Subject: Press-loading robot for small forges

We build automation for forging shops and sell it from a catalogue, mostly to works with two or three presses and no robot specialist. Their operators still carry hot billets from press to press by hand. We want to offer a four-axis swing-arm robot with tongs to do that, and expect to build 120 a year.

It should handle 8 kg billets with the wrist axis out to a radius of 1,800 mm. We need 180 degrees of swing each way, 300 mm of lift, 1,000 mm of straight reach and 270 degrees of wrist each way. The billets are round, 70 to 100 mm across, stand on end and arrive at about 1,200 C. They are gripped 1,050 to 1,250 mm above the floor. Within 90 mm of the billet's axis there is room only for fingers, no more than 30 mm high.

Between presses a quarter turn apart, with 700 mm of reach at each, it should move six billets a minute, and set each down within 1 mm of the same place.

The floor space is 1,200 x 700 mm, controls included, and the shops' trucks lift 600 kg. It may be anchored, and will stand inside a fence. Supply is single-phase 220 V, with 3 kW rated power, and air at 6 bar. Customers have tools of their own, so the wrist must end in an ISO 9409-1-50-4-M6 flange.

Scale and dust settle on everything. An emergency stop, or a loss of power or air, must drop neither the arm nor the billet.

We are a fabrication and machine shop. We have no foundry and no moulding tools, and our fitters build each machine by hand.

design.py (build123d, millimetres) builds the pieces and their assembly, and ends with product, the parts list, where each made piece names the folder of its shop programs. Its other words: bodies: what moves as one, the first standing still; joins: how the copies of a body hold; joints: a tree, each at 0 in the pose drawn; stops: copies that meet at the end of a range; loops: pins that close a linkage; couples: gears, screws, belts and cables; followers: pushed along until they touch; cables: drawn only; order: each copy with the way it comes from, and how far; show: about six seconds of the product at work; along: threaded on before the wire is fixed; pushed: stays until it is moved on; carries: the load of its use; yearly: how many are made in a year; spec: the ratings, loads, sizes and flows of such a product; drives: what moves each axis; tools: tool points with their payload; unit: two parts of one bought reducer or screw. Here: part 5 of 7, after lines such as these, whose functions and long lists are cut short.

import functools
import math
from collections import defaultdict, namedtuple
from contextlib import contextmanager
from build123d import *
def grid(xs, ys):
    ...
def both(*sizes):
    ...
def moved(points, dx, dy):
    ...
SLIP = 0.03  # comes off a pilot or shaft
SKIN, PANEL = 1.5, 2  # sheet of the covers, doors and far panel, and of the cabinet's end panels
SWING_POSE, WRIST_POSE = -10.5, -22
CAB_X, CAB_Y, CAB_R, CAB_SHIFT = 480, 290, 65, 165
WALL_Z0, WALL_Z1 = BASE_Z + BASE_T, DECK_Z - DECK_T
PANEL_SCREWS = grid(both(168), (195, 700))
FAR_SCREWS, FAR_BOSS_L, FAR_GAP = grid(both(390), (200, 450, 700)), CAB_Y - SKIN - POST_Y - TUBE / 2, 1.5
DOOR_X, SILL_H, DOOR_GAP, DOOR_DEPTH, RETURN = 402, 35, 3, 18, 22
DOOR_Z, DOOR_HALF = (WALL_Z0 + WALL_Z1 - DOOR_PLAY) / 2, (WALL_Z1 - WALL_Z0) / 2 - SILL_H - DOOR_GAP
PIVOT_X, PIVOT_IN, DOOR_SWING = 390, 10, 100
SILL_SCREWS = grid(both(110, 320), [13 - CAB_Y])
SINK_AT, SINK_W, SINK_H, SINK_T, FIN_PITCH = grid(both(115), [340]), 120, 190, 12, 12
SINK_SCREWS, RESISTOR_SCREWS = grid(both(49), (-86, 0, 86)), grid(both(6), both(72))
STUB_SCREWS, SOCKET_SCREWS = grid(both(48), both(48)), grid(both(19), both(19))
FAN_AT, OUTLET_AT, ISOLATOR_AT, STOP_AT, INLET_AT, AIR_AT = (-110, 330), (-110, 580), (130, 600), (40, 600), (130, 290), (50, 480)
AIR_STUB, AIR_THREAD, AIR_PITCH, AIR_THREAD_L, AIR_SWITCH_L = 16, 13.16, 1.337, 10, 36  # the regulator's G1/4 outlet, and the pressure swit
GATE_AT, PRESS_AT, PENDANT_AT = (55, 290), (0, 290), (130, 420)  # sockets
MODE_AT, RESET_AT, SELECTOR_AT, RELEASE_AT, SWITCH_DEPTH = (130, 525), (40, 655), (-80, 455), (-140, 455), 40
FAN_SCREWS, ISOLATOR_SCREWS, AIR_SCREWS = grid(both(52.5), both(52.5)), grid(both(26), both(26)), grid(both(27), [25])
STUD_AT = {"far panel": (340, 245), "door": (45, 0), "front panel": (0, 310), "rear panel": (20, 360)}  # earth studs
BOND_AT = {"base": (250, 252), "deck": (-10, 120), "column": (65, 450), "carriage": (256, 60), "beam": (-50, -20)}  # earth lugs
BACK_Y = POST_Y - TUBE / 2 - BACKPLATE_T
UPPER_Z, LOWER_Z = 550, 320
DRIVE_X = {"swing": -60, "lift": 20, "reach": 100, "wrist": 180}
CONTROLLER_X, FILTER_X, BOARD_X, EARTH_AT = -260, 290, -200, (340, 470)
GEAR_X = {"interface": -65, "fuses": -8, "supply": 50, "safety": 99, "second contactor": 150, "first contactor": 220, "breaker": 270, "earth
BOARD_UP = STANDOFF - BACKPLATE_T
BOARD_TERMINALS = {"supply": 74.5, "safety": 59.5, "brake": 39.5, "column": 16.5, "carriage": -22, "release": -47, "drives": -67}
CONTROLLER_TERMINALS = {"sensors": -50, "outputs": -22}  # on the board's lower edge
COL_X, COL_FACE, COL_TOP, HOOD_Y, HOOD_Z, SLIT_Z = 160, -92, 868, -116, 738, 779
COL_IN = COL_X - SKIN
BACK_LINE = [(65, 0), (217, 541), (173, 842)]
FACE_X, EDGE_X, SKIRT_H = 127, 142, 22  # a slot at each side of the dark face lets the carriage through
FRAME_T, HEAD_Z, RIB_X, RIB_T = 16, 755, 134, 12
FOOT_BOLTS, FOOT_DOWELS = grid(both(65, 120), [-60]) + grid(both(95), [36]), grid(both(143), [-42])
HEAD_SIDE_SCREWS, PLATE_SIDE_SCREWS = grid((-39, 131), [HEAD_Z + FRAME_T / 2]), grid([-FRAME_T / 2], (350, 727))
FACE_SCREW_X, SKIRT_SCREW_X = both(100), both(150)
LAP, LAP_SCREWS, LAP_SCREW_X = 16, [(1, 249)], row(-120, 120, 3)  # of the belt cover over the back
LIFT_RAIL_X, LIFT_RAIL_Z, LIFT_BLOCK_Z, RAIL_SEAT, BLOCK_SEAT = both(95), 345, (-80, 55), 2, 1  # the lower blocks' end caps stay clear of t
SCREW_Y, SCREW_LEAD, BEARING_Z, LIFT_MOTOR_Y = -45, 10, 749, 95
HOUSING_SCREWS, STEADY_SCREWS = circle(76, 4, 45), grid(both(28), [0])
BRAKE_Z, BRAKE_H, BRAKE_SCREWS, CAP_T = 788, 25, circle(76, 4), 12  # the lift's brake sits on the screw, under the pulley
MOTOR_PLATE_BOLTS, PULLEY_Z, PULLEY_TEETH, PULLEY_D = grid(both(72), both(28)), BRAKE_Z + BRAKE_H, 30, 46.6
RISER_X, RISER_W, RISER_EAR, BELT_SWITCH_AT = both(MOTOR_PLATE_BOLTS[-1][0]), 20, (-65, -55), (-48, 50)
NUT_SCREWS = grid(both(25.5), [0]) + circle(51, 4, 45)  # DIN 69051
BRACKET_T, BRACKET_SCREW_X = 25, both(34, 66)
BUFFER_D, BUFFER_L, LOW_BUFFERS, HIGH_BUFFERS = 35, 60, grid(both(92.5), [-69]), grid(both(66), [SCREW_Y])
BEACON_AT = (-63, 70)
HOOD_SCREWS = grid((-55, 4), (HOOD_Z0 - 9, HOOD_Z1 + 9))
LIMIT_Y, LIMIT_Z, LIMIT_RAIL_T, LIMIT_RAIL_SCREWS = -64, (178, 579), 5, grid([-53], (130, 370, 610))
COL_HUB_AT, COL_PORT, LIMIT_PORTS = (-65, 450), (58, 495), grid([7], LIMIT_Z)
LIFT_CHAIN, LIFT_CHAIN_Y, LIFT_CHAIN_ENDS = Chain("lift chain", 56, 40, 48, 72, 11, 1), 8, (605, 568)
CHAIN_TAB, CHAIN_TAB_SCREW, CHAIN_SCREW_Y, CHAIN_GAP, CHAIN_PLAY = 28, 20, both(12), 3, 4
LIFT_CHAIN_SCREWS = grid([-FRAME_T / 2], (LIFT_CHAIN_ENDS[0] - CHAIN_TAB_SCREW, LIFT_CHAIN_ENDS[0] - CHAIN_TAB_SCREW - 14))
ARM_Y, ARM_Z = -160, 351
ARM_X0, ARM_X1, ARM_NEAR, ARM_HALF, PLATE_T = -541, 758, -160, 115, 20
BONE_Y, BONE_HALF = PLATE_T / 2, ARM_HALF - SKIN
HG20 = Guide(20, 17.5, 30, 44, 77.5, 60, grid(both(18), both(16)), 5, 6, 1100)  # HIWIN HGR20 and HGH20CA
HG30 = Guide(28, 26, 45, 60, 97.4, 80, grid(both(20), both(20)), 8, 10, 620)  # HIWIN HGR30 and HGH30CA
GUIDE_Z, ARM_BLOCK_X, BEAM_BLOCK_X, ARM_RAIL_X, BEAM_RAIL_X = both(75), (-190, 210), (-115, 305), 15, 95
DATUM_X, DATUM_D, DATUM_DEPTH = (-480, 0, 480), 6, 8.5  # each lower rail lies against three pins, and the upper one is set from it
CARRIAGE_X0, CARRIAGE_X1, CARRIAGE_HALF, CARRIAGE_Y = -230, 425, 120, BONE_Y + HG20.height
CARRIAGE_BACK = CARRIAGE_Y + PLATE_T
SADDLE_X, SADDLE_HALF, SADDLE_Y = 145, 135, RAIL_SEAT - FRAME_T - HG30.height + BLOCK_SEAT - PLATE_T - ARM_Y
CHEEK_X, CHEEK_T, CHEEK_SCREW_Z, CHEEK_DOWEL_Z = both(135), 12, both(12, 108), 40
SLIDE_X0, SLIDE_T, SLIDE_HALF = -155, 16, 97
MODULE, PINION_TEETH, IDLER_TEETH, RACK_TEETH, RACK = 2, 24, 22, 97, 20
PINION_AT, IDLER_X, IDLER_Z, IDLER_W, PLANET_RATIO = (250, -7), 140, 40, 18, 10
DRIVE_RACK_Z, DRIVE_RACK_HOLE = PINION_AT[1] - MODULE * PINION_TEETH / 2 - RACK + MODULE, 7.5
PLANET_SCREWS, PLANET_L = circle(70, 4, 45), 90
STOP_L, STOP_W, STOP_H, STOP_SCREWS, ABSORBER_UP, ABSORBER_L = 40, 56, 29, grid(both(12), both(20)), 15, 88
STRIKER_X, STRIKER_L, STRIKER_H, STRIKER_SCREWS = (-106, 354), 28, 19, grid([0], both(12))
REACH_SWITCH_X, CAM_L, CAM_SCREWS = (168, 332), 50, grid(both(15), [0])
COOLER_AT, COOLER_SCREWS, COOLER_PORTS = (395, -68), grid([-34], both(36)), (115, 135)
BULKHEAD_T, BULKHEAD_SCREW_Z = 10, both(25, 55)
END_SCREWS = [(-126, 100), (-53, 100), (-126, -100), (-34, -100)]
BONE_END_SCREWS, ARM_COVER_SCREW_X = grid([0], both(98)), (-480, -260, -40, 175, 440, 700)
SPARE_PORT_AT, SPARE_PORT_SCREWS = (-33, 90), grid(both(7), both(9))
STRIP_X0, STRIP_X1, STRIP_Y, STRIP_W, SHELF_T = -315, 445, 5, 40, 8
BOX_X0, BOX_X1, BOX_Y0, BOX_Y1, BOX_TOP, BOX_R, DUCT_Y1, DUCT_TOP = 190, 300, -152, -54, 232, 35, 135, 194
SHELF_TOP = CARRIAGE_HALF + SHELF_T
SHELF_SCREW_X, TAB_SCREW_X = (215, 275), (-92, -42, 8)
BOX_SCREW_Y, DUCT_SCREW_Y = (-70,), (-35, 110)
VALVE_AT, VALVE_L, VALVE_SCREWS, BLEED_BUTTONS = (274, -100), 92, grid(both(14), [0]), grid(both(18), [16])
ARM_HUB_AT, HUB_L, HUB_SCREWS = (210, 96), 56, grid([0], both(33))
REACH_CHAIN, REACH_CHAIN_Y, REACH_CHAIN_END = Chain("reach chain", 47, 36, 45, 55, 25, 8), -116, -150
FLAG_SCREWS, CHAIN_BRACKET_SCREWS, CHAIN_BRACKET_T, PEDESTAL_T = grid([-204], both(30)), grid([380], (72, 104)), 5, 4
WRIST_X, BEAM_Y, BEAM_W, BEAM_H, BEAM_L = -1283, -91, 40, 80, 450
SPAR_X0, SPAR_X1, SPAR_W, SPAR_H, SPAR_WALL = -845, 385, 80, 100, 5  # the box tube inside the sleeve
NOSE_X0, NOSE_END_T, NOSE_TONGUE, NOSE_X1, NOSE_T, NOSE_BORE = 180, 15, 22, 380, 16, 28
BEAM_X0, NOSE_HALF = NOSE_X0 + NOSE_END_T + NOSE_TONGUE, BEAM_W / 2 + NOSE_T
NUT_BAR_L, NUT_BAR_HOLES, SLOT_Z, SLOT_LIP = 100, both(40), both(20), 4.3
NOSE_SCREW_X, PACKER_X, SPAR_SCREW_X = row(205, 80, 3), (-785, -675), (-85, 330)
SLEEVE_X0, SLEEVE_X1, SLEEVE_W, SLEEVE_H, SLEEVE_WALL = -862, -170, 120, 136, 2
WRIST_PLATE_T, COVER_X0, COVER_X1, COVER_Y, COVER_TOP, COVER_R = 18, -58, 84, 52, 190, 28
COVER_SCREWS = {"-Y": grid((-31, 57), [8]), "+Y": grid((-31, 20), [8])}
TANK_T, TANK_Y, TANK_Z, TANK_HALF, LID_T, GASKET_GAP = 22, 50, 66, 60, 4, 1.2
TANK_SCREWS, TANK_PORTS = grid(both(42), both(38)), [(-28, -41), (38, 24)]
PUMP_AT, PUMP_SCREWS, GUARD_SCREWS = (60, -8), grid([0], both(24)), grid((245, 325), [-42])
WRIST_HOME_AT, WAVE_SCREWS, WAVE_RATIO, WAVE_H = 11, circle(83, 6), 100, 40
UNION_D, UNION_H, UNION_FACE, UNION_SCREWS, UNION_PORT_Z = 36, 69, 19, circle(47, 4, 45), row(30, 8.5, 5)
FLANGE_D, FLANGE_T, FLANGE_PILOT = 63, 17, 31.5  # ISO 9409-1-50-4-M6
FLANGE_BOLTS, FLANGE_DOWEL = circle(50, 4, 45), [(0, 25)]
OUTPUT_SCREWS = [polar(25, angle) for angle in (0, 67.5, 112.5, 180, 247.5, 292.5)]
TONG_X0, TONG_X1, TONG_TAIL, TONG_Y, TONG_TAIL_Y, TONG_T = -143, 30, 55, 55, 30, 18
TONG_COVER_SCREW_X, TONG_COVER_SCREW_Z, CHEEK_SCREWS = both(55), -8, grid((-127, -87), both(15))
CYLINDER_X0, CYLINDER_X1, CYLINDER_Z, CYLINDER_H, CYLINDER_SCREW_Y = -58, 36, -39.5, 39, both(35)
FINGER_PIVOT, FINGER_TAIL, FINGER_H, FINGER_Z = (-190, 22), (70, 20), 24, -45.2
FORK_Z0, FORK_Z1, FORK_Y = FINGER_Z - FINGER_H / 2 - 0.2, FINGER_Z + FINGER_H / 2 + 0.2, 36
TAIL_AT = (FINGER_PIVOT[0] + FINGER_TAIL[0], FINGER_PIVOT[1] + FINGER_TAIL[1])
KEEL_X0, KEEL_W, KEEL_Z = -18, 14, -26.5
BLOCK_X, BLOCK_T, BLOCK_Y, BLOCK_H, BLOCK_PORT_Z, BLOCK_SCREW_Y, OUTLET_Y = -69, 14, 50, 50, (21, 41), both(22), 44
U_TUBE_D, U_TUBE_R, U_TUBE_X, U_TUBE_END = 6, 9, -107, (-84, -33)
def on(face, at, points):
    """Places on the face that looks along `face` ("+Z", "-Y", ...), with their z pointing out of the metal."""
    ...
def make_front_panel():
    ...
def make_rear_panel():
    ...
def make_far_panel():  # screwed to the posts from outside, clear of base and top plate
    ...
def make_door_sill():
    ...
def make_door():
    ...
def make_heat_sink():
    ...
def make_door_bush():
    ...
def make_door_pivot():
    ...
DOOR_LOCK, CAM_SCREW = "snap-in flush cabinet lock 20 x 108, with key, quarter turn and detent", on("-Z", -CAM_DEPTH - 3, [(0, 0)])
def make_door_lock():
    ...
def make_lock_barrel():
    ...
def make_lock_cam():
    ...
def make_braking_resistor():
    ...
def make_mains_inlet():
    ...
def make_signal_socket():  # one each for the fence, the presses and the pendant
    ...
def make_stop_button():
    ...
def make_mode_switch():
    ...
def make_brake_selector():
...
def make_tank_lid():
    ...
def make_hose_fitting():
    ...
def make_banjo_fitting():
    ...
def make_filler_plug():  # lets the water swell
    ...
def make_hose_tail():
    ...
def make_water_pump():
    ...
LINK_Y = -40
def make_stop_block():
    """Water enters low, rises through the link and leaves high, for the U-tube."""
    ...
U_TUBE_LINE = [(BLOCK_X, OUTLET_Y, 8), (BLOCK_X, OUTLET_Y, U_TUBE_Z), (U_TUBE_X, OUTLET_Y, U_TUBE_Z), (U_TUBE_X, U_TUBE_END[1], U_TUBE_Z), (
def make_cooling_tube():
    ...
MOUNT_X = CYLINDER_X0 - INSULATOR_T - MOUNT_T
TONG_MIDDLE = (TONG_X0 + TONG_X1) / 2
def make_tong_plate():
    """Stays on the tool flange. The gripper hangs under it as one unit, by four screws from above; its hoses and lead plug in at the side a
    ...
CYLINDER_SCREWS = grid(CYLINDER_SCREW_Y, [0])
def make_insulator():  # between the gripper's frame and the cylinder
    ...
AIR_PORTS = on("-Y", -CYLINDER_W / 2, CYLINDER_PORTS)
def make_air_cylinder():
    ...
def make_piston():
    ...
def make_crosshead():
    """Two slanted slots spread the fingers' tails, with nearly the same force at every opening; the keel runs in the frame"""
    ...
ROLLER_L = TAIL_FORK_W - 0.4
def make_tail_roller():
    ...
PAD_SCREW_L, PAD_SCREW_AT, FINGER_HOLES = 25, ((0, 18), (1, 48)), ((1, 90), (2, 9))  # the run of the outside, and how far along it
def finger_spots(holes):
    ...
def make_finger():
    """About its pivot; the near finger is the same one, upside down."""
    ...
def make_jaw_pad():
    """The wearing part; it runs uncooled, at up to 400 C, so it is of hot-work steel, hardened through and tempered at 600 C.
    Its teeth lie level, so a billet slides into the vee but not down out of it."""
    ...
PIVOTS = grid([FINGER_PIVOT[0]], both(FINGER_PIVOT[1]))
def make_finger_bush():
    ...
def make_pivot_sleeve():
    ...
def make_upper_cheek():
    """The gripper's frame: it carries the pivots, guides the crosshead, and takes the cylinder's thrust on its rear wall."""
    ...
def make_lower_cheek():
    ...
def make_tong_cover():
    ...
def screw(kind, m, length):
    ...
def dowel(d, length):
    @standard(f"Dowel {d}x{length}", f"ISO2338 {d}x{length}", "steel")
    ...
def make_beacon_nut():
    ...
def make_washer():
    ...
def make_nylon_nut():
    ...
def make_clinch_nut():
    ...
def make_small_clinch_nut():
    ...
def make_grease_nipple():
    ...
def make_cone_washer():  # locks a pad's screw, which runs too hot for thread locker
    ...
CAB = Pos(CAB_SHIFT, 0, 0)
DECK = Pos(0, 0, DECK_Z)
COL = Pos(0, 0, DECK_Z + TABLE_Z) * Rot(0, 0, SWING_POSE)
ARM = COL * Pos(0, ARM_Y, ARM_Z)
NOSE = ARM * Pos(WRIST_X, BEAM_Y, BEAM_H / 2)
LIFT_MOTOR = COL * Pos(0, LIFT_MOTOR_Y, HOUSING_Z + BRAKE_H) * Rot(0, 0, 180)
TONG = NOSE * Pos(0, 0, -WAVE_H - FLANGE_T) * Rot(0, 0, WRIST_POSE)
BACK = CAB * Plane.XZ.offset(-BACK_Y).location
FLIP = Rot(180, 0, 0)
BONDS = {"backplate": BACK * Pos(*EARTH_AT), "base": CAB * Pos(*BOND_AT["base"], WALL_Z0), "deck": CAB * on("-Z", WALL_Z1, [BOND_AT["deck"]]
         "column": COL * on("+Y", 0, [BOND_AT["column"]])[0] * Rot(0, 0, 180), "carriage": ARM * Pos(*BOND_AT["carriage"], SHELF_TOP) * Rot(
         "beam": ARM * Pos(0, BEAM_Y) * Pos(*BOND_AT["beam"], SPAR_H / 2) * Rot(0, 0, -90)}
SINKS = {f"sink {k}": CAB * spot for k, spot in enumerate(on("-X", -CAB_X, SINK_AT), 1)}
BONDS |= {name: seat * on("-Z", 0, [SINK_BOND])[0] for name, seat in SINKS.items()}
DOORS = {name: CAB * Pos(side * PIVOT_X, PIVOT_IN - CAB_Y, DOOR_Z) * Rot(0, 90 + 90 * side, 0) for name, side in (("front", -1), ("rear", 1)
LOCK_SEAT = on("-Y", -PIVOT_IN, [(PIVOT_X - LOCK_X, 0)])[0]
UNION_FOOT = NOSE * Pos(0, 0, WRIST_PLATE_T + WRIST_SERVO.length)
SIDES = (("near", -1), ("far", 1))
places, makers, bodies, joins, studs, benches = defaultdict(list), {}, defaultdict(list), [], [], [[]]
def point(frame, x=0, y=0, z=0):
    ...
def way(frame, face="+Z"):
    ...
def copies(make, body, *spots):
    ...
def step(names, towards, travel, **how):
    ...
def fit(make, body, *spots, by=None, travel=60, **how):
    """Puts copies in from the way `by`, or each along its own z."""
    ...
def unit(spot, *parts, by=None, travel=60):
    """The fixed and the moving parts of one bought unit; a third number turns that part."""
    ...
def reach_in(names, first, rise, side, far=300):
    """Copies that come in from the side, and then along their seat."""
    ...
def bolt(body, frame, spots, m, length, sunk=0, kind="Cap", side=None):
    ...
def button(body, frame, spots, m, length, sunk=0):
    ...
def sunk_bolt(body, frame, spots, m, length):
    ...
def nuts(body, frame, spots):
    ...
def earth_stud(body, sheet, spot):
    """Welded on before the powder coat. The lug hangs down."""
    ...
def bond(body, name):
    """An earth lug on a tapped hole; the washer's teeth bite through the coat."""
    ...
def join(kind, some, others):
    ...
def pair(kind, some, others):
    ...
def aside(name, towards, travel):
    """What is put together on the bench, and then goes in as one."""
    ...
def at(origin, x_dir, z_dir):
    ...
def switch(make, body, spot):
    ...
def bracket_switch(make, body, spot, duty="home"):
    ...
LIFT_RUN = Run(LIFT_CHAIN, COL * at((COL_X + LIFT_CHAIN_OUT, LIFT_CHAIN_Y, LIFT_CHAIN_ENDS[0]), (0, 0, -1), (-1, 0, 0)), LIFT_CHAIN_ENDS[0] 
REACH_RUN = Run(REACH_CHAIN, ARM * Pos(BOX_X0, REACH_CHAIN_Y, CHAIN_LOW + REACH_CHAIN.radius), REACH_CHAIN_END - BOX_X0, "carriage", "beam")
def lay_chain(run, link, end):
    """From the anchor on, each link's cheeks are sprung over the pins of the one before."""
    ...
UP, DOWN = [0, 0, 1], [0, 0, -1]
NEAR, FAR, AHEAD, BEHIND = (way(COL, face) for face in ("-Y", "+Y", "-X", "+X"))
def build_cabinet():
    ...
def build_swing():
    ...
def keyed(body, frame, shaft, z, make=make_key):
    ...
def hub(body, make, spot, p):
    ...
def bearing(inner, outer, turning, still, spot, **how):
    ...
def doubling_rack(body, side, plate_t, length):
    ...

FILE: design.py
def build_column():
    me, head = "column", COL * Pos(0, 0, HOUSING_Z)
    with aside("column frame", UP, 60):  # MIG welded in a jig; the foot's face, the rails' seats and the holes are machined afterwards
        foot = fit(make_column_foot, me, COL)
        plate = fit(make_column_plate, me, COL)
        ribs = fit(make_column_rib, me, *(COL * Pos(x, 0) for x in both(RIB_X)))
        join("weld", plate, ribs)
        join("weld", plate + ribs, foot + fit(make_column_head, me, COL * Pos(0, 0, HEAD_Z)))
    for side, row_y in ((NEAR, -1), (FAR, 1)):
        bolt(me, COL, on("+Z", FRAME_T, [p for p in FOOT_BOLTS if p[1] * row_y > 0]), 12, 35, side=side)
    screw_at = COL * Pos(0, SCREW_Y)
    fit(make_steady_housing, me, screw_at * Pos(0, 0, FRAME_T), by=NEAR, travel=100)
    bolt(me, screw_at, on("+Z", FRAME_T + 16, STEADY_SCREWS), 6, 20, 6.5, side=NEAR)
    on_plate = lambda x, z, up=1: COL * at((x, RAIL_SEAT - FRAME_T, z), (0, 0, up), (0, -1, 0))
    for x in LIFT_RAIL_X:
        fit(make_lift_rail, me, on_plate(x, LIFT_RAIL_Z), travel=100)
        bolt(me, on_plate(x, LIFT_RAIL_Z), on("+Z", rail_grip(HG30), grid(rail_holes(HG30), [0])), 8, 25)
    for z in LIFT_BLOCK_Z:
        rise = HEAD_Z - 1 - HG30.length / 2 - ARM_Z - z
        reach_in(copies(make_lift_block, "carriage", *(on_plate(x, ARM_Z + z, math.copysign(1, x)) for x in LIFT_RAIL_X)), UP, rise, NEAR)
    for seats, towards in ((on("+Z", FRAME_T, LOW_BUFFERS), UP), (on("-Z", HEAD_Z, HIGH_BUFFERS), DOWN)):
        reach_in(copies(make_buffer, me, *(COL * s for s in seats)), towards, 14, NEAR)
    nut = screw_at * Pos(0, 0, ARM_Z + SADDLE_HALF + BRACKET_T)
    with aside("saddle", NEAR, 100):
        saddle = fit(make_saddle, "carriage", ARM * Pos(0, SADDLE_Y))
        fit(make_nut_bracket, "carriage", nut * Pos(0, 0, -BRACKET_T))
        sunk_bolt("carriage", nut, on("+Z", 0, grid(BRACKET_SCREW_X, [SADDLE_MIDDLE])), 8, 30)
        join("press", saddle, fit(dowel(6, 40), "carriage", *(ARM * s for s in on("-Y", SADDLE_Y + 9, CHEEK_DOWELS))))
    bolt("carriage", ARM, on("-Y", SADDLE_Y, SADDLE_SCREWS), 8, 20, 8)
    with aside("ball screw", UP, 800):
        spindle = step(copies(make_ball_screw, "ball screw", screw_at) + copies(make_ball_nut, "carriage", nut), None, 0)[:1]
        join("press", spindle, bearing(make_steady_bearing_inner, make_steady_bearing_outer, "ball screw", me, screw_at * Pos(0, 0, FRAME_T + 6), by=DOWN)[:1])
        with aside("fixed end", UP, 120):
            housing = fit(make_bearing_housing, me, head * Pos(0, SCREW_Y))
            for z in (BEARING_Z, BEARING_Z + 14):
                pair("press", spindle + housing, bearing(make_thrust_bearing_inner, make_thrust_bearing_outer, "ball screw", me, screw_at * Pos(0, 0, z)))
        fit(make_locknut, "ball screw", screw_at * Pos(0, 0, BEARING_Z + 28), travel=90)
    bolt("carriage", nut, on("+Z", 12, NUT_SCREWS), 6, 25, side=NEAR)
    fit(make_bearing_cap, me, screw_at * Pos(0, 0, BEARING_Z + 28), travel=100)
    sunk_bolt(me, screw_at, on("+Z", BRAKE_SEAT, HOUSING_SCREWS), 6, 25)
    keyed("ball screw", screw_at, 17, BRAKE_KEY_Z, make_small_key)
    unit(screw_at * Pos(0, 0, BRAKE_SEAT), (make_lift_brake, me), (make_brake_disc, "ball screw"), travel=80)
    button(me, screw_at, on("+Z", BRAKE_SEAT + 19, BRAKE_SCREWS), 4, 30)
    keyed("ball screw", screw_at, 17, SCREW_KEY_Z, make_small_key)
    top_pulley = screw_at * Pos(0, 0, SCREW_TOP) * FLIP
    fit(make_screw_pulley, "ball screw", top_pulley, by=UP)
    bolt("ball screw", top_pulley, PULLEY_SCREW, 5, 8, 0.5 + SLIP / 2, "Set")
    motor = LIFT_MOTOR
    fit(make_motor_riser, me, *(motor * Pos(x, 0) for x in RISER_X))
    with aside("lift motor", UP, 250):
        unit(motor, (make_lift_motor, me), (make_lift_rotor, "lift rotor"))
        keyed("lift rotor", motor, LIFT_SERVO.shaft, KEY_Z)
        wheel = motor * Pos(0, 0, PULLEY_Z - PULLEY_HUB - HOUSING_Z - BRAKE_H)
        fit(make_motor_pulley, "lift rotor", wheel)
        bolt("lift rotor", wheel, PULLEY_SCREW, 5, 6, 1.5 + SLIP / 2, "Set")
        fit(make_motor_plate, me, motor)
        bolt(me, motor, on("-Z", -LIFT_SERVO.flange, motor_screws(LIFT_SERVO)), 6, 20)
    fit(make_lift_belt, me, screw_at * Pos(0, 0, PULLEY_Z + 4), in_place="wound")
    fit(make_washer, me, *(motor * s for s in on("+Z", 10, MOTOR_PLATE_BOLTS)))
    bolt(me, motor, on("+Z", 11.6, MOTOR_PLATE_BOLTS), 8, 50)
    bolt(me, motor, on("-Y", RISER_EAR[0], grid(RISER_X, [5])), 6, 25)
    bracket_switch(make_belt_switch, me, motor * BELT_SWITCH, "belt")
    fit(make_distributor, me, spot := COL * at((COL_HUB_AT[0], 0, COL_HUB_AT[1]), (1, 0, 0), (0, 1, 0)), travel=200)
    bolt(me, spot, on("+Z", 4, HUB_SCREWS), 4, 12)
    bond(me, "column")
    with aside("column face", NEAR, 60):
        cover = fit(make_face_cover, me, COL)
        join("glue", cover, fit(make_slot_brush, me, *(COL * Pos(side * (FACE_X - 16), FRAME_FRONT, (FRAME_T + HEAD_Z) / 2) * Rot(0, 90 - 90 * side, 0) for side in (-1, 1)), by=FAR))
    button(me, COL, on("-Y", COL_FACE, grid(FACE_SCREW_X, [HEAD_Z + FRAME_T / 2])), 4, 8)
    with aside("column shell", UP, 900):  # TIG welded and ground
        cap, front = fit(make_column_cap, me, COL), fit(make_front_side, me, COL, by=AHEAD)
        join("press", front, fit(make_small_clinch_nut, me, *(COL * s for s in on("+X", -COL_IN, HOOD_SCREWS + LIMIT_RAIL_SCREWS)), travel=10))
        join("weld", cap, front + fit(make_rear_side, me, COL, by=BEHIND))
        unit(COL * Pos(*BEACON_AT, COL_TOP), (make_beacon_base, me), (make_beacon_lens, me), (make_beacon_cap, me))
        fit(make_beacon_nut, me, COL * Pos(*BEACON_AT, COL_TOP - SKIN - 6), by=DOWN, travel=20)
    fit(make_grommet, me, COL * on("+X", COL_X, [COL_PORT])[0])
    fit(make_small_grommet, me, *(COL * s for s in on("-X", -COL_X, LIMIT_PORTS)))
    button(me, COL, on("-X", -COL_X, HEAD_SIDE_SCREWS + PLATE_SIDE_SCREWS) + on("+X", COL_X, HEAD_SIDE_SCREWS + PLATE_SIDE_SCREWS), 4, 10)
    fit(make_face_skirt, me, COL * Pos(0, COL_FACE), by=NEAR)
    button(me, COL, on("-Y", COL_FACE - SKIN, grid(FACE_SCREW_X + SKIRT_SCREW_X, [FRAME_T / 2 + 2])), 4, 10)


def build_carriage():
    me = "carriage"
    fit(make_carriage_cheek, me, *(ARM * Pos(x, CARRIAGE_BACK) for x in CHEEK_X), by=NEAR)
    planet = ARM * at((PINION_AT[0], CARRIAGE_BACK, PINION_AT[1]), (1, 0, 0), (0, -1, 0))
    with aside("carriage", NEAR, 350):
        fit(make_carriage_plate, me, ARM * Pos(0, CARRIAGE_Y))
        doubling_rack(me, 1, PLATE_T, 25)
        fit(make_reach_striker, me, *(ARM * s for s in on("-Y", CARRIAGE_Y, grid(STRIKER_X, [0]))))
        sunk_bolt(me, ARM, on("+Y", CARRIAGE_BACK, [p for x in STRIKER_X for p in moved(STRIKER_SCREWS, x, 0)]), 8, 25)
        for x, side in zip(REACH_SWITCH_X, (-1, 1)):
            switch(make_side_switch, me, ARM * at((x, CARRIAGE_Y - 9, 0), (0, 1, 0), (side, 0, 0)))
        with aside("reach drive", FAR, 80):
            unit(planet, (make_reach_reducer, me), (make_reach_reducer_output, "reach pinion"), (make_reach_reducer_input, "reach rotor"))
            keyed("reach pinion", planet, 20, 26)
            hub("reach pinion", make_reach_pinion, planet * Pos(0, 0, 4), REACH_GEAR)
            motor = planet * Pos(0, 0, -PLANET_L)
            with aside("reach motor", FAR, 50):
                unit(motor, (make_reach_motor, me), (make_reach_rotor, "reach rotor"))
                keyed("reach rotor", motor, REACH_SERVO.shaft, KEY_Z)
            bolt(me, motor, on("-Z", -REACH_SERVO.flange, motor_screws(REACH_SERVO)), 6, 20)
        sunk_bolt(me, ARM, on("-Y", CARRIAGE_Y, moved(PLANET_SCREWS, *PINION_AT)), 6, 25)
        fit(make_chain_bracket, me, ARM, by=FAR)
        bolt(me, ARM, on("+Y", CARRIAGE_BACK + CHAIN_BRACKET_T, CHAIN_BRACKET_SCREWS), 6, 16)
    sunk_bolt(me, ARM, on("-Y", CARRIAGE_Y, grid(CHEEK_X, CHEEK_SCREW_Z)), 6, 50)


def build_arm():
    me = "arm"
    on_bone = lambda side, x, z, along=1: ARM * at((x, side * BONE_Y, z), (along, 0, 0), (0, side, 0))
    with aside("backbone", NEAR, 100):
        bone = fit(make_backbone, me, ARM)
        idler = ARM * Pos(IDLER_X, 0, IDLER_Z - IDLER_W / 2) * Rot(0, 0, 90)
        with aside("idler", NEAR, 60):
            wheel = fit(make_idler, "idler", idler)
            join("press", wheel, bearing(make_idler_bearing_inner, make_idler_bearing_outer, me, "idler", idler, by=DOWN)[1:])
            fit(make_idler_middle_spacer, me, idler * Pos(0, 0, IDLER_BEARING[2]))
            join("press", wheel, bearing(make_idler_bearing_inner, make_idler_bearing_outer, me, "idler", idler * Pos(0, 0, IDLER_W - IDLER_BEARING[2]))[1:])
        fit(make_idler_spacer, me, idler * Pos(0, 0, -2.97), idler * Pos(0, 0, IDLER_W + 0.02), by=NEAR)
        fit(make_idler_pin, me, ARM * Pos(IDLER_PIN_X, 0), travel=110)
        bolt(me, ARM, IDLER_LOCKS, 5, 5, 0.01, "Set")
        join("press", bone, fit(dowel(DATUM_D, 12), me, *(ARM * s * Pos(0, 0, 0.5 - DATUM_DEPTH) for s in DATUM_PINS), travel=15))
        for side, middle, body, centres in ((1, ARM_RAIL_X, "carriage", ARM_BLOCK_X), (-1, BEAM_RAIL_X, "beam", BEAM_BLOCK_X)):
            for z in GUIDE_Z:
                fit(make_reach_rail, me, on_bone(side, middle, z))
                bolt(me, on_bone(side, middle, z), on("+Z", rail_grip(HG20), grid(rail_holes(HG20), [0])), 5, 20)
            for x, along in zip(centres, (-1, 1)):
                fit(make_reach_block, body, *(on_bone(side, x, z, along) for z in GUIDE_Z), by=BEHIND, travel=ARM_X1 - x + 50)
        fit(make_drive_rack, me, ARM * Pos(PINION_AT[0], BONE_Y + RACK / 2, DRIVE_RACK_Z), by=FAR)
        sunk_bolt(me, ARM, on("+Y", BONE_Y + RACK, DRIVE_RACK_SCREWS), 5, 25)
        for x in CAM_X:
            fit(make_switch_cam, me, on_bone(1, x, 0))
            bolt(me, on_bone(1, x, 0), on("+Z", 10, CAM_SCREWS), 5, 20, kind="Countersunk")
        for x, along, end in zip(ARM_STOP_X, (1, -1), ("front", "rear")):
            with aside(f"{end} reach stop", FAR, 60):
                fit(make_reach_stop, me, holder := on_bone(1, x, 0, along))
                unit(holder * on("+X", STOP_L / 2, [(0, ABSORBER_UP)])[0], (make_shock_absorber, me), (make_absorber_plunger, me), by=way(holder, "-X"), travel=70)
                fit(make_absorber_nut, me, holder * on("-X", -STOP_L / 2, [(0, ABSORBER_UP)])[0])
            sunk_bolt(me, holder, on("+Z", STOP_H, STOP_SCREWS), 6, 35)
        fit(make_bulkhead, me, *(ARM * Pos(x, 0) for x in BULKHEAD_X), by=NEAR)
        sunk_bolt(me, ARM, on("+Y", BONE_Y, grid(BULKHEAD_X, BULKHEAD_SCREW_Z)), 4, 25)
    bolt("carriage", ARM, on("+Y", CARRIAGE_BACK, CARRIAGE_SCREWS), 5, 20, 5)
    fit(make_water_cooler, "carriage", cooler := ARM * on("+Y", CARRIAGE_BACK, [COOLER_AT])[0])
    bolt("carriage", cooler, on("+Z", 3, COOLER_SCREWS), 6, 12)
    fit(make_lift_flag, "carriage", ARM * Pos(0, CARRIAGE_BACK), by=FAR)
    button("carriage", ARM, on("+Y", CARRIAGE_BACK + PANEL, FLAG_SCREWS), 4, 10)


def build_beam():
    me, line = "beam", ARM * Pos(0, BEAM_Y)
    nose_bar_x = WRIST_X + sum(NOSE_SCREW_X[1:]) / 2
    in_side = lambda side, x, z: line * at((x, side * (BEAM_W / 2 - SLOT_LIP), z), (1, 0, 0), (0, side, 0))
    with aside("beam", NEAR, 200):
        fit(make_beam, me, NOSE * Pos(BEAM_X0, 0, -BEAM_H / 2))
        fit(make_slot_nut, me, *(in_side(side, nose_bar_x, z) for side in (-1, 1) for z in SLOT_Z), line * Pos(nose_bar_x, 0, BEAM_H / 2 - SLOT_LIP), by=AHEAD, travel=200)
        for x in PACKER_X:
            fit(make_slot_nut, me, *(in_side(1, x, z) for z in SLOT_Z), by=BEHIND, travel=600)
        fit(make_sleeve_cap, me, line * Pos(SLEEVE_X0, 0), by=BEHIND, travel=300)
        bolt(me, line, on("-Z", -BEAM_H / 2 - 12, grid([SLEEVE_X0 + PLUG_T / 2], CLAMP_SCREW_Y)), 6, 12, kind="Set")
        fit(make_beam_packer, me, *(line * Pos(x, SPAR_FAR - SPAR_WALL) for x in PACKER_X), by=FAR)
        fit(make_beam_spar, me, line, by=BEHIND, travel=260)
        bolt(me, line, on("+Y", SPAR_FAR, BEAM_SCREWS), 8, 25)
        fit(make_sleeve_frame, me, line * Pos(SLEEVE_FRAME_X, 0), by=BEHIND, travel=600)
        bolt(me, line, on("-Z", -SPAR_H / 2 - 12, grid([SLEEVE_FRAME_X + PLUG_T / 2], CLAMP_SCREW_Y)), 6, 12, kind="Set")
        fit(make_beam_sleeve, me, line, by=BEHIND, travel=1300)
        button(me, line, on("+Z", SLEEVE_H / 2, moved(SLEEVE_TOP_SCREWS, SLEEVE_FRAME_X, 0)) + on("+Y", SLEEVE_W / 2, moved(SLEEVE_SIDE_SCREWS, SLEEVE_X0, 0)), 4, 8)
        bond(me, "beam")
        with aside("slide", FAR, 60):
            fit(make_slide_plate, me, plate := ARM * Pos(0, -CARRIAGE_Y))
            doubling_rack(me, -1, SLIDE_T, 20)
            fit(make_grease_nipple, me, *(plate * s for s in GREASE_NIPPLES), travel=10)
            fit(make_banjo_fitting, me, *(plate * s * Rot(0, 0, 180) for s in GREASE_OUTLETS), travel=10)
        fit(screw("Cap", 8, 20), me, *(line * s for s in on("-Y", SPAR_FAR - SPAR_WALL, SPAR_SCREWS)), travel=SPAR_W + 20)
        fit(make_nose_end, me, NOSE * Pos(NOSE_X0, 0, -BEAM_H / 2), by=AHEAD)
        for make, side, towards in ((make_near_nose_plate, "-Y", NEAR), (make_far_nose_plate, "+Y", FAR)):
            fit(make, me, NOSE, by=towards)
            bolt(me, NOSE, on(side, NOSE_HALF if side == "+Y" else -NOSE_HALF, grid(NOSE_SCREW_X, [z - BEAM_H / 2 for z in SLOT_Z])), 8, 16, 10.5)
    bolt(me, ARM, on("-Y", -CARRIAGE_Y - SLIDE_T, SLIDE_SCREWS), 5, 16, 5)


def close_arm():
    me = "carriage"
    fit(make_box_shelf, me, ARM)
    bolt(me, ARM, on("+Z", SHELF_TOP, grid(SHELF_SCREW_X, [CARRIAGE_MIDDLE])), 6, 20)
    fit(make_chain_pedestal, me, ARM)
    button(me, ARM, on("+Z", SHELF_TOP + PEDESTAL_T, PEDESTAL_SCREWS), 4, 12)
    for make, spot, screws in ((make_air_valve, VALVE_AT, VALVE_SCREWS), (make_distributor, ARM_HUB_AT, HUB_SCREWS)):
        fit(make, me, ARM * Pos(*spot, SHELF_TOP))
        bolt(me, ARM, on("+Z", SHELF_TOP + 4, moved(screws, *spot)), 4, 10)
    bond(me, "carriage")
    fit(make_chain_seat, "beam", ARM * Pos(REACH_CHAIN_END + CHAIN_TAB_SCREW, REACH_CHAIN_Y, SPAR_H / 2))
    fit(make_reach_chain_anchor, me, REACH_RUN.frame * Pos(0, 0, REACH_CHAIN.radius))
    button(me, ARM, on("+Z", PEDESTAL_TOP + 6, PEDESTAL_HOLES), 4, 10)
    lay_chain(REACH_RUN, make_reach_chain_link, make_reach_chain_end)
    button("beam", ARM * Pos(0, BEAM_Y), on("+Z", SLEEVE_H / 2 + 6, CHAIN_END_SCREWS), 4, 30)
    fit(make_arm_cover, "arm", ARM, by=BEHIND, travel=1350)
    button("arm", ARM, on("+Z", ARM_HALF, grid(ARM_COVER_SCREW_X, [0])) + on("-Z", -ARM_HALF, grid(ARM_COVER_SCREW_X, [0])), 4, 10)
    fit(make_arm_front_plate, "arm", ARM * Pos(ARM_X0, 0), by=AHEAD, travel=600)
    fit(make_arm_rear_plate, "arm", ARM * Pos(ARM_X1, 0), by=BEHIND)
    button("arm", ARM, on("-X", ARM_X0 - PANEL, END_SCREWS + BONE_END_SCREWS) + on("+X", ARM_X1 + PANEL, END_SCREWS + BONE_END_SCREWS), 4, 10)
    fit(make_port_plug, "arm", *(ARM * Pos(ARM_X1, 0) * s for s in GUN_PORTS))
    fit(make_port_cover, "arm", port := ARM * on("-X", ARM_X0 - PANEL, [SPARE_PORT_AT])[0])
    sunk_bolt("arm", port, on("+Z", 8, SPARE_PORT_SCREWS), 4, 12)
    reach_in(copies(make_strip_tab, me, ARM * Pos(0, 0, CARRIAGE_HALF)), UP, 20, NEAR)
    button(me, ARM, on("+Z", SHELF_TOP, grid(TAB_SCREW_X, [CARRIAGE_MIDDLE])), 6, 20)
    fit(make_dust_strip, me, ARM * Pos(0, STRIP_Y, SHELF_TOP))
    sunk_bolt(me, ARM, on("+Z", SHELF_TOP + SHELF_T, grid(SHELF_SCREW_X + TAB_SCREW_X, [STRIP_Y])), 4, 10)
    fit(make_lift_chain_anchor, "column", LIFT_RUN.frame * Pos(0, 0, LIFT_CHAIN.radius), by=FAR, travel=250)
    button("column", COL, on("+X", COL_X + 6, LIFT_CHAIN_SCREWS), 4, 16)
    end = lay_chain(LIFT_RUN, make_lift_chain_link, make_lift_chain_end)
    button(me, end, on("-Z", LIFT_CHAIN.radius - LIFT_CHAIN_OUT - CHAIN_BRACKET_T, CHAIN_SCREWS), 4, 16)
    reach_in(copies(make_nylon_nut, me, *(end * s for s in on("+Z", 3 - LIFT_CHAIN.height / 2, CHAIN_SCREWS))), way(end), 12, DOWN)
    fit(make_cable_duct, me, ARM, travel=100)
    with aside("vented box", UP, 130):  # TIG welded
        band = fit(make_box_band, me, ARM)
        join("weld", band, fit(make_box_grille, me, ARM * Pos(0, BOX_Y0), by=NEAR) + fit(make_box_back, me, ARM * Pos(0, BOX_Y1), by=FAR))
    button(me, ARM, shelf_screws(BOX_SCREW_Y + DUCT_SCREW_Y), 3, 8)

def build_wrist():
    me = "beam"
    with aside("wrist", UP, 200):
        fit(make_wrist_plate, me, NOSE)
        unit(NOSE, (make_wrist_reducer, me), (make_flexspline, "tongs", WRIST_POSE), (make_wave_generator, "wrist rotor", 90), by=DOWN)
        sunk_bolt(me, NOSE, on("-Z", -8, WAVE_SCREWS), 4, 12)
        motor = NOSE * Pos(0, 0, WRIST_PLATE_T) * FLIP
        unit(motor, (make_wrist_motor, me), (make_wrist_rotor, "wrist rotor", 90), by=UP)
        bolt(me, motor, on("-Z", -WRIST_SERVO.flange, motor_screws(WRIST_SERVO)), 5, 16)
        fit(screw("Set", 4, 6), "wrist rotor", *(NOSE * Rot(0, 0, 90) * s * Pos(0, 0, -SLIP / 2) for s in WAVE_HUB_SCREWS), travel=WRIST_PLATE_Y)
        bolt(me, NOSE, WAVE_PORTS, 6, 6, kind="Set")
        fit(make_water_pump, me, NOSE * Pos(*PUMP_AT, WRIST_PLATE_T), by=BEHIND)
        bolt(me, NOSE, on("+Z", WRIST_PLATE_T + 3, moved(PUMP_SCREWS, *PUMP_AT)), 4, 10)
        bracket_switch(make_side_switch, me, NOSE * WRIST_SENSOR * FLIP)
    sunk_bolt(me, NOSE, on("+Z", WRIST_PLATE_T, grid(NOSE_SCREW_X[1:], [0])), 8, 20)
    bolt(me, NOSE, on("+Z", WRIST_PLATE_T, grid(NOSE_SCREW_X[:1], [0])), 8, 16, 10.5)
    bolt(me, NOSE, on("+Z", WRIST_PLATE_T, grid(NOSE_SCREW_X, NOSE_TOP_Y)), 6, 16, 8.5)
    fit(make_cable_guard, me, NOSE, by=FAR)
    button(me, NOSE, on("+Y", NOSE_HALF + 1, GUARD_SCREWS), 4, 8)


def build_gripper(me):
    fit(make_upper_cheek, me, TONG)
    cylinder, rearward = TONG * Pos(0, 0, CYLINDER_Z), way(TONG, "+X")
    fit(make_insulator, me, cylinder, by=rearward)
    unit(cylinder, (make_air_cylinder, me), (make_piston, "piston"), by=rearward)
    bolt(me, cylinder, on("-X", MOUNT_X, CYLINDER_SCREWS), 6, 20, kind="Countersunk")
    fit(make_banjo_fitting, me, *(cylinder * s * Rot(0, 0, turn) for s, turn in zip(AIR_PORTS, (0, 180))), travel=10)
    fit(make_crosshead, "piston", TONG * Pos(TAIL_AT[0], 0, FINGER_Z), by=DOWN)
    bolt("piston", cylinder, on("-X", TAIL_AT[0] + KEEL_X0, [(0, 0)]), 6, 50)
    for name, side in SIDES:
        body, finger = name + " finger", TONG * Pos(FINGER_PIVOT[0], side * FINGER_PIVOT[1], FINGER_Z) * Rot(90 - 90 * side, 0, 0)
        fit(make_tail_roller, body, finger * Pos(*FINGER_TAIL, -ROLLER_L / 2), by=DOWN)
        with aside(body, way(finger, "+Y"), 80):
            lever = fit(make_finger, body, finger)
            join("press", lever, fit(make_finger_bush, body, finger * Pos(0, 0, -FINGER_H / 2)))
            fit(make_jaw_pad, body, finger, by=way(finger, "-Y"))
            fit(make_cone_washer, body, *(finger * s for s in finger_spots(PAD_SCREW_AT)), travel=10)
            bolt(body, finger, finger_spots(PAD_SCREW_AT), 5, PAD_SCREW_L, kind="Countersunk")
        join("press", lever, fit(dowel(8, 24), body, finger * Pos(*FINGER_TAIL, -FINGER_H / 2), by=DOWN))
    fit(make_pivot_sleeve, me, *(TONG * Pos(*p, FORK_Z0 - 2) for p in PIVOTS), by=DOWN)
    fit(make_lower_cheek, me, TONG * Pos(0, 0, FORK_Z0), by=DOWN)
    bolt(me, TONG, on("-Z", FORK_Z0 - 7.5, PIVOTS), 6, 40, kind="Countersunk")


def build_tongs():
    me, flange = "tongs", TONG * Pos(0, 0, FLANGE_T)
    with aside("tool flange", DOWN, 60):
        face = fit(make_tool_flange, me, flange)
        join("press", face, fit(dowel(6, 14), me, TONG * Pos(*FLANGE_DOWEL[0], -7), by=DOWN))
    sunk_bolt(me, flange, on("-Z", -FLANGE_T, OUTPUT_SCREWS), 4, 20)
    rotor = UNION_FOOT * Rot(0, 0, WRIST_POSE)
    with aside("rotary union", UP, 200):  # the hoses go on to the barbs on the bench, and the tube is slid over them
        unit(UNION_FOOT, (make_rotary_union, "beam"), (make_union_rotor, me, WRIST_POSE))
        fit(make_hose_barb, me, *(rotor * s for s in UNION_BARBS), travel=25)
        with aside("hose tube", DOWN, 30):
            join("weld", fit(make_hose_tube, me, TONG * Pos(0, 0, HOSE_TUBE_Z)), fit(make_hose_cup, me, UNION_FOOT))
        fit(screw("Set", 3, 3), me, UNION_FOOT * UNION_SET_SCREW[0] * Pos(0, 0, -SLIP / 2), travel=15)
    bolt("beam", UNION_FOOT, on("+Z", 3, UNION_SCREWS), 3, 8)
    bolt(me, flange, TUBE_LOCK, 4, 6, FLANGE_D / 2 - 13, "Set")
    block = TONG * Pos(BLOCK_X, 0)
    with aside("tong plate", DOWN, 80):
        plate = fit(make_tong_plate, me, TONG)
        join("glue", plate, fit(make_centring_ring, me, TONG))  # retaining compound; it leaves the flange's recess free for other tools
        with aside("stop block", UP, 30):
            stop = fit(make_stop_block, me, block)
            bolt(me, block, on("-Y", -BLOCK_Y, grid([0], BLOCK_PORT_Z)), 8, 8, kind="Set")
            bolt(me, block, on("-Z", 0, [(0, LINK_Y)]), 5, 6, kind="Set")
            fit(make_banjo_fitting, me, block * FLIP, travel=10)
        bolt(me, block, on("-Z", -TONG_T, grid([0], BLOCK_SCREW_Y)), 5, 20, 6)
        with aside("cooling tube", DOWN, 60):
            tube = fit(make_cooling_tube, me, TONG)
            join("solder", tube, fit(make_hose_tail, me, TONG * on("+X", U_TUBE_END[0], [U_TUBE_LINE[-1][1:]])[0], travel=10))
        join("glue", stop + plate, tube)  # sealed in the block, and bedded in the groove with heat-conducting epoxy
    sunk_bolt(me, TONG, on("-Z", -TONG_T, FLANGE_BOLTS), 6, 20)
    with aside("gripper", DOWN, 80):
        build_gripper(me)
    bolt(me, TONG, on("+Z", 0, CHEEK_SCREWS), 5, 20, 7)
    for turn in (0, 180):
        side = TONG * Pos(TONG_MIDDLE, 0) * Rot(0, 0, turn)
        fit(make_tong_cover, me, side, by=way(side, "+Y"))
        button(me, side, on("+Y", TONG_Y + SKIN, grid(TONG_COVER_SCREW_X, [TONG_COVER_SCREW_Z])), 4, 8)


def close_wrist():
    me, lid = "beam", NOSE * Pos(COVER_X0, 0, TANK_Z)
    with aside("wrist cover", UP, 220):  # TIG welded and ground
        band = fit(make_wrist_band, me, NOSE)
        join("weld", band, fit(make_wrist_near_side, me, NOSE, by=NEAR) + fit(make_wrist_far_side, me, NOSE, by=FAR))
        fit(make_tank_lid, me, lid, by=AHEAD)
        fit(make_hose_fitting, me, *(lid * s for s in on("+X", 0, TANK_PORTS)), travel=10)
        fit(make_tank_gasket, me, lid * Pos(-LID_T - GASKET_GAP - 0.15, 0), by=AHEAD)
        fit(make_water_tank, me, tank := lid * Pos(-LID_T - GASKET_GAP, 0), by=AHEAD)
        bolt(me, lid, on("+X", SKIN, TANK_SCREWS), 4, 14)
        fit(make_filler_plug, me, tank * TANK_FILLER[0], travel=10)
        bolt(me, tank, TANK_LEVEL, 6, 6, kind="Set")
    button(me, NOSE, on("-Y", -COVER_Y, COVER_SCREWS["-Y"]) + on("+Y", COVER_Y, COVER_SCREWS["+Y"]), 4, 8)


def close_column():
    me = "column"
    fit(make_switch_rail, me, COL * Pos(-COL_X, 0), by=AHEAD)
    button(me, COL, on("-X", -COL_X - LIMIT_RAIL_T, LIMIT_RAIL_SCREWS), 3, 8)
    for z in LIMIT_Z:
        switch(make_proximity_switch, me, COL * at((-COL_X - LIMIT_RAIL_T - 9, LIMIT_Y, z), (1, 0, 0), (0, -1, 0)))
    fit(make_switch_hood, me, COL * Pos(-COL_X, 0), by=AHEAD)
    button(me, COL, on("-X", -COL_X - SKIN, HOOD_SCREWS), 3, 5)
    with aside("column back", FAR, 60):
        back = fit(make_column_back, me, COL)
        join("press", back, fit(make_small_clinch_nut, me, *(COL * s * FLIP for s in back_screws(BACK_INSIDE, LAP_SCREW_X, LAP_SCREWS)), travel=10))
    button(me, COL, back_screws(BACK_LINE, both(RIB_X)), 4, 8)
    fit(make_belt_cover, me, COL, by=FAR)
    button(me, COL, BELT_COVER_SCREWS, 3, 6)


def close_cabinet():
    me = "cabinet"
    wall = CAB * Pos(0, CAB_Y, WALL_Z0 + FAR_GAP) * Rot(0, 0, 180)
    with aside("far panel", [0, 1, 0], 60):
        earth_stud(me, fit(make_far_panel, me, wall), CAB * on("-Y", CAB_Y - SKIN, [STUD_AT["far panel"]])[0])
    button(me, CAB, on("+Y", CAB_Y, FAR_SCREWS), 8, 16)
    for k, sill in enumerate((CAB * Pos(0, -CAB_Y, WALL_Z0), CAB * Pos(0, -CAB_Y, WALL_Z1) * Rot(0, 180, 0))):
        with aside(f"sill {k + 1}", [0, -1, 0], 60):
            join("press", fit(make_door_sill, me, sill), fit(make_door_bush, me, *(sill * s for s in on("+Z", SILL_H, grid(both(PIVOT_X), [PIVOT_IN])))))
        bolt(me, sill, on("+Z", SKIN, moved(SILL_SCREWS, 0, CAB_Y)), 4, 10)
    for name, door in DOORS.items():
        body, barrel, lock = name + " door", name + " lock", door * LOCK_SEAT
        seats = [door * s for s in on("+Z", SKIN - DOOR_HALF, [(0, 0)]) + on("-Z", DOOR_HALF - SKIN, [(0, 0)])]
        with aside(body, [0, -1, 0], 60):
            leaf = fit(make_door, body, door)
            join("press", leaf, fit(make_clinch_nut, body, *seats, travel=10))
            join("snap", leaf, unit(lock, (make_door_lock, body), (make_lock_barrel, barrel))[:1])
            earth_stud(body, leaf, door * on("+Y", SKIN - PIVOT_IN, [STUD_AT["door"]])[0])
        fit(make_door_pivot, body, *(s * Pos(0, 0, 2) for s in seats), travel=15)
        for make, spot in ((make_lock_cam, lock), (screw("Button", 4, 8), lock * CAM_SCREW[0])):  # through the cabinet's open end
            reach_in(copies(make, barrel, spot), way(lock, "-Z"), 120, way(door, "-X"), 550)
    with aside("front panel", [-1, 0, 0], 120):
        earth_stud(me, fit(make_front_panel, me, CAB), CAB * on("+X", PANEL - CAB_X, [STUD_AT["front panel"]])[0])
        for name, seat in SINKS.items():
            fit(make_heat_sink, me, seat)
            sunk_bolt(me, seat, on("+Z", SINK_T, SINK_SCREWS), 4, 16)
            nuts(me, seat, on("-Z", -PANEL, SINK_SCREWS))
            bond(me, name)
            fit(make_braking_resistor, me, back := seat * Rot(0, 180, 0))
            button(me, back, on("+Z", 1.5, RESISTOR_SCREWS), 3, 6)
    button(me, CAB, on("-X", -CAB_X, PANEL_SCREWS), 8, 16)
    with aside("rear panel", [1, 0, 0], 120):
        earth_stud(me, fit(make_rear_panel, me, CAB), CAB * on("-X", CAB_X - PANEL, [STUD_AT["rear panel"]])[0])
        for make, spot, screws in ((make_isolator, ISOLATOR_AT, ISOLATOR_SCREWS), (make_stop_button, STOP_AT, SOCKET_SCREWS), (make_mains_inlet, INLET_AT, SOCKET_SCREWS),
                                   (make_mode_switch, MODE_AT, SOCKET_SCREWS), (make_brake_selector, SELECTOR_AT, SOCKET_SCREWS), *((make_push_button, spot, SOCKET_SCREWS) for spot in (RESET_AT, RELEASE_AT)),
                                   *((make_signal_socket, spot, SOCKET_SCREWS) for spot in (GATE_AT, PRESS_AT, PENDANT_AT)), (make_air_regulator, AIR_AT, AIR_SCREWS)):
            fit(make, me, seat := CAB * on("+X", CAB_X, [spot])[0])
            button(me, seat, on("+Z", 3, screws), 4, 12)
            nuts(me, seat, on("-Z", -PANEL, screws))
        fit(make_pressure_switch, me, CAB * on("+X", CAB_X, [AIR_AT])[0] * AIR_OUTLET[0], travel=15)
        fit(make_fan, me, CAB * on("+X", CAB_X - PANEL, [FAN_AT])[0], by=[-1, 0, 0])
        for seat in on("+X", CAB_X, (FAN_AT, OUTLET_AT)):
            fit(make_air_filter, me, CAB * seat)
            bolt(me, CAB * seat, on("+Z", 20, FAN_SCREWS), 4, 16, 14)
        nuts(me, CAB, on("-X", CAB_X - PANEL, moved(FAN_SCREWS, *OUTLET_AT)))
    button(me, CAB, on("+X", CAB_X, PANEL_SCREWS), 8, 16)


for build in (build_cabinet, build_swing, build_column, build_carriage, build_arm, build_beam, close_arm, build_wrist, build_tongs, close_wrist, close_column, close_cabinet):
    build()


# ================================================================ cables and hoses
# The hoses are PTFE. Trunking, the motors' mating plugs and the ties at the chains' ends are left off
CABLES = []


def cable(d, finish, *legs):
    """Legs are (body, frame, corners); each corner is rounded to three diameters and more."""
    corners = [(body, Vector(point(frame, *p))) for body, frame, points in legs for p in points]
    runs = [b - a for (_, a), (_, b) in zip(corners, corners[1:])]
    wants = [0, *(3.6 * d * math.tan(math.radians(a.get_angle(b)) / 2) + 0.5 for a, b in zip(runs, runs[1:])), 0]
    through = []
    for k, run in enumerate(runs):
        share, along = min(1, run.length / (wants[k] + wants[k + 1] + 1e-9)), run.normalized()
        ends = [(corners[k][0], corners[k][1] + along * wants[k] * share), (corners[k + 1][0], corners[k + 1][1] - along * wants[k + 1] * share)]
        through += [[body, [round(v, 2) for v in p], [round(v, 4) for v in along]] for body, p in ends[: 2 if (ends[1][1] - ends[0][1]).length > 1 else 1]]
    CABLES.append({"d": d, "finish": finish, "through": through})


POWER, SIGNAL, EARTH, AIR, WATER = "black rubber", "dark grey rubber", "green rubber", "blue plastic", "clear"
UNDER_DRIVE, UNDER_BOX, UNDER_GEAR, OVER_GEAR, OVER_BOARD = UPPER_Z - 83, UPPER_Z - 60, LOWER_Z - 76, LOWER_Z + 45, LOWER_Z + 36
LUG_TAIL, LOOP_Z = [(0, -32, 6), (0, -12, 3)], 185


def in_cabinet(*points):
    """Points as (x, z, height over the backplate)."""
    return "cabinet", BACK, points


def link(d, finish, a, b, lane):
    """A wire between two terminals that face the lane between the rows."""
    cable(d, finish, in_cabinet(a, (a[0], lane, a[2]), (b[0], lane, b[2]), b))


def from_rear(d, finish, spot, inside, b, lane, turn=385):
    """A wire from a unit on the rear panel."""
    y, z = BACK_Y - spot[0], spot[1]
    cable(d, finish, in_cabinet((CAB_X - inside, z, y), (turn, z, y), (turn, lane, y), (b[0], lane, b[2]), b))


def wire_cabinet():
    gear = lambda name, dx, height: (GEAR_X[name] + dx, OVER_GEAR, height)
    under = lambda name, dx, height: (GEAR_X[name] + dx, LOWER_Z - 45, height)
    drive = lambda axis, dx, height: (DRIVE_X[axis] + dx, UNDER_DRIVE, height)
    board = lambda terminal: (BOARD_X + BOARD_TERMINALS[terminal], OVER_BOARD + 2, BOARD_UP + 6)
    controller = lambda dx, height=25: (CONTROLLER_X + dx, UNDER_BOX, height)
    y = BACK_Y - INLET_AT[0]
    cable(9, POWER, in_cabinet((CAB_X - 26, INLET_AT[1], y), (395, INLET_AT[1], y + 25), (385, ISOLATOR_AT[1] - 12, y + 25), (CAB_X - 55, ISOLATOR_AT[1] - 12, y)))
    cable(4, EARTH, in_cabinet((CAB_X - 26, INLET_AT[1] + 8, y), (400, INLET_AT[1] + 8, y), (350, 390, 30), (GEAR_X["earth"] + 10, 390, 30), gear("earth", 10, 30)))
    cable(4, EARTH, in_cabinet(gear("earth", 10, 18), (GEAR_X["earth"] + 10, 430, 18), (EARTH_AT[0], 444, 4), (EARTH_AT[0], EARTH_AT[1] - 13, 3)))
    cable(4, EARTH, in_cabinet(gear("earth", 16, 24), (GEAR_X["earth"] + 16, 700, 24), (80, 715, BACK_Y - BOND_AT["deck"][1])), ("cabinet", BONDS["deck"], LUG_TAIL))
    for k, (body, spot) in enumerate([*studs, *(("cabinet", BONDS[name]) for name in ("base", *SINKS))]):
        start, (x, y, z) = under("earth", 21 - 6 * k, 12 + 4 * k), point(spot, 0, -60, 60 if "door" in body else 22)
        low = (x - CAB_SHIFT, min(z, UNDER_GEAR), BACK_Y - y)
        cable(4, EARTH, in_cabinet(start, (start[0], low[1], start[2]), low, *[(low[0], z - 30, low[2])] * ("door" in body)), (body, spot, LUG_TAIL))
    from_rear(9, POWER, (ISOLATOR_AT[0], ISOLATOR_AT[1] + 12), 55, gear("breaker", 9, 50), 400, 365)
    link(9, POWER, gear("breaker", -9, 12), (FILTER_X + 18, UNDER_BOX, 38), 425)
    link(9, POWER, (FILTER_X - 14, UNDER_BOX, 30), gear("first contactor", 12, 70), 440)
    link(9, POWER, (FILTER_X, UNDER_BOX, 12), gear("fuses", 24, 14), 452)
    link(9, POWER, gear("first contactor", -4, 62), gear("second contactor", 0, 62), 400)
    link(9, POWER, under("second contactor", 0, 68), under("fuses", -6, 46), 228)
    link(6, POWER, gear("fuses", 24, 30), gear("supply", 12, 14), 392)
    for k, axis in enumerate(DRIVE_X):
        link(6 if axis == "wrist" else 8, POWER, gear("fuses", -24 + 12 * k, 46), drive(axis, 0, 150), 398 + 9 * k)
        link(3, EARTH, gear("earth", -14 + 6 * k, 38), drive(axis, 12, 44 + 5 * k), 410 + 4 * k)
        link(5, SIGNAL, gear("safety", 17, 92 - 7 * k), drive(axis, -10, 24), 436 - 6 * k)
    for d, finish, first, height in ((5, SIGNAL, controller(72, 40), 70), (6, POWER, gear("fuses", 24, 46), 100)):  # EtherCAT, and the control supply
        chained = [first, *(drive(axis, dx, height) for axis in DRIVE_X for dx in (-12, 12))]
        for a, b in zip(chained[::2], chained[1::2]):
            link(d, finish, a, b, 442)
    link(4, SIGNAL, gear("supply", -14, 30), controller(56), 400)
    link(4, SIGNAL, gear("supply", -14, 20), board("supply"), 390)
    link(4, SIGNAL, gear("supply", 6, 90), gear("safety", -5, 90), 384)
    link(3, SIGNAL, gear("safety", 5, 30), gear("second contactor", -14, 30), 380)
    link(3, SIGNAL, gear("safety", 5, 20), gear("first contactor", -14, 20), 386)
    link(4, SIGNAL, gear("safety", -5, 50), controller(40, 36), 432)
    link(4, SIGNAL, gear("safety", -5, 10), board("safety"), 377)
    for k, dx in enumerate(CONTROLLER_TERMINALS.values()):
        start, lane = controller(-50 - 10 * k, BOARD_UP + 6), UNDER_GEAR - 10 * k
        cable(7, SIGNAL, in_cabinet(start, (start[0], lane, start[2]), (BOARD_X + dx, lane, start[2]), (BOARD_X + dx, LOWER_Z - 38, start[2])))
    for k, axis in enumerate(DRIVE_X):
        x, z, height = board("drives")
        link(3, SIGNAL, drive(axis, -10, 12), (x + 7.5 - 5 * k, z, height), 446 + 3.5 * k)
    from_rear(5, SIGNAL, MODE_AT, SWITCH_DEPTH, gear("safety", -15, 76), 446, 400)
    from_rear(4, SIGNAL, RESET_AT, SWITCH_DEPTH, gear("safety", -15, 86), 452, 390)
    from_rear(4, SIGNAL, (SELECTOR_AT[0] + 8, SELECTOR_AT[1]), SWITCH_DEPTH, gear("safety", -15, 95), 404, 400)
    y, z, x = BACK_Y - SELECTOR_AT[0], SELECTOR_AT[1], board("release")[0]
    cable(6, SIGNAL, in_cabinet((CAB_X - SWITCH_DEPTH, z, y), (380, z, y), (340, 425, 175), (x, 425, 175), (x, 425, BOARD_UP + 6), board("release")))
    cable(4, SIGNAL, in_cabinet((CAB_X - SWITCH_DEPTH, z, y + 8), (420, z, y + 8), (420, z, BACK_Y - RELEASE_AT[0]), (CAB_X - SWITCH_DEPTH, z, BACK_Y - RELEASE_AT[0])))
    x, y = SWING_LIMIT_PORT
    cable(3.5, SIGNAL, ("cabinet", DECK * END_STOP, [(x, -9, 14), (x, y, 14), (x, y, -130)]), in_cabinet((-350, 415, 80), (GEAR_X["safety"] - 15, 415, 44), gear("safety", -15, 44)))
    link(7, SIGNAL, gear("interface", -8, 60), controller(0, 36), 440)
    from_rear(4, SIGNAL, STOP_AT, 45, gear("safety", 5, 80), 436, 400)
    from_rear(5, SIGNAL, GATE_AT, 26, gear("safety", -5, 68), 385, 410)
    from_rear(7, SIGNAL, PRESS_AT, 26, gear("interface", 8, 66), 394, 410)
    from_rear(3.5, SIGNAL, (AIR_AT[0], AIR_AT[1] - 8), AIR_STUB + AIR_SWITCH_L, controller(-20, 36), 428, 405)
    y, z = BACK_Y - PENDANT_AT[0], PENDANT_AT[1]
    for d, dz, end in ((6, 4, controller(20, 36)), (5, -4, gear("safety", -15, 60))):
        cable(d, SIGNAL, in_cabinet((CAB_X - 26, z + dz, y), (410, z + dz, y), (end[0], z + 7 * dz, end[2]), end))
    fan = BACK_Y - FAN_AT[0] - 60
    for lead, d in (("red rubber", 0), (POWER, 2.5)):
        x = GEAR_X["supply"] - 6 - d
        cable(2, lead, in_cabinet((CAB_X - 25 - d, FAN_AT[1], fan), (CAB_X - 25 - d, FAN_AT[1], fan - 30), (400, 376 + d, 130), (x, 378 + d, 130), (x, 378 + d, 94), gear("supply", -6 - d, 94)))
    x, y, _ = point(SWING_SENSOR, -32)
    cable(3.5, SIGNAL, ("cabinet", DECK * SWING_SENSOR, [(-18, 0, 14), (-32, 0, 14), (-32, 0, -100)]), in_cabinet((x - CAB_SHIFT - 80, 655, 110), (CONTROLLER_X + 40, 655, 35), (CONTROLLER_X + 40, UPPER_Z + 60, 35)))
    for axis, (y, z) in zip(("swing", "lift"), SINK_AT):
        depth = 120 if y > 0 else 135
        cable(5, POWER, in_cabinet(drive(axis, -16, depth), (DRIVE_X[axis] - 16, 440, depth), (-400, 440, depth), (-420, 430, BACK_Y - y), (14 - CAB_X, 430, BACK_Y - y), (14 - CAB_X, z + 65, BACK_Y - y)))


def to_column(start, x, y):
    """Down in a free loop and up the axis, which gives the twist a metre of cable; then under the arch to the back of the column."""
    (across, _, height), axis, bottom = start[-1], point(COL, x, y)[:2], LOOP_Z + y
    return [in_cabinet(*start, (across, bottom, height)), ("cabinet", Location(), [(*axis, bottom), (*axis, bottom + 90)]), ("column", COL, [(x, y, -40), (x, y, 30), (x, y + 34, 105)])]
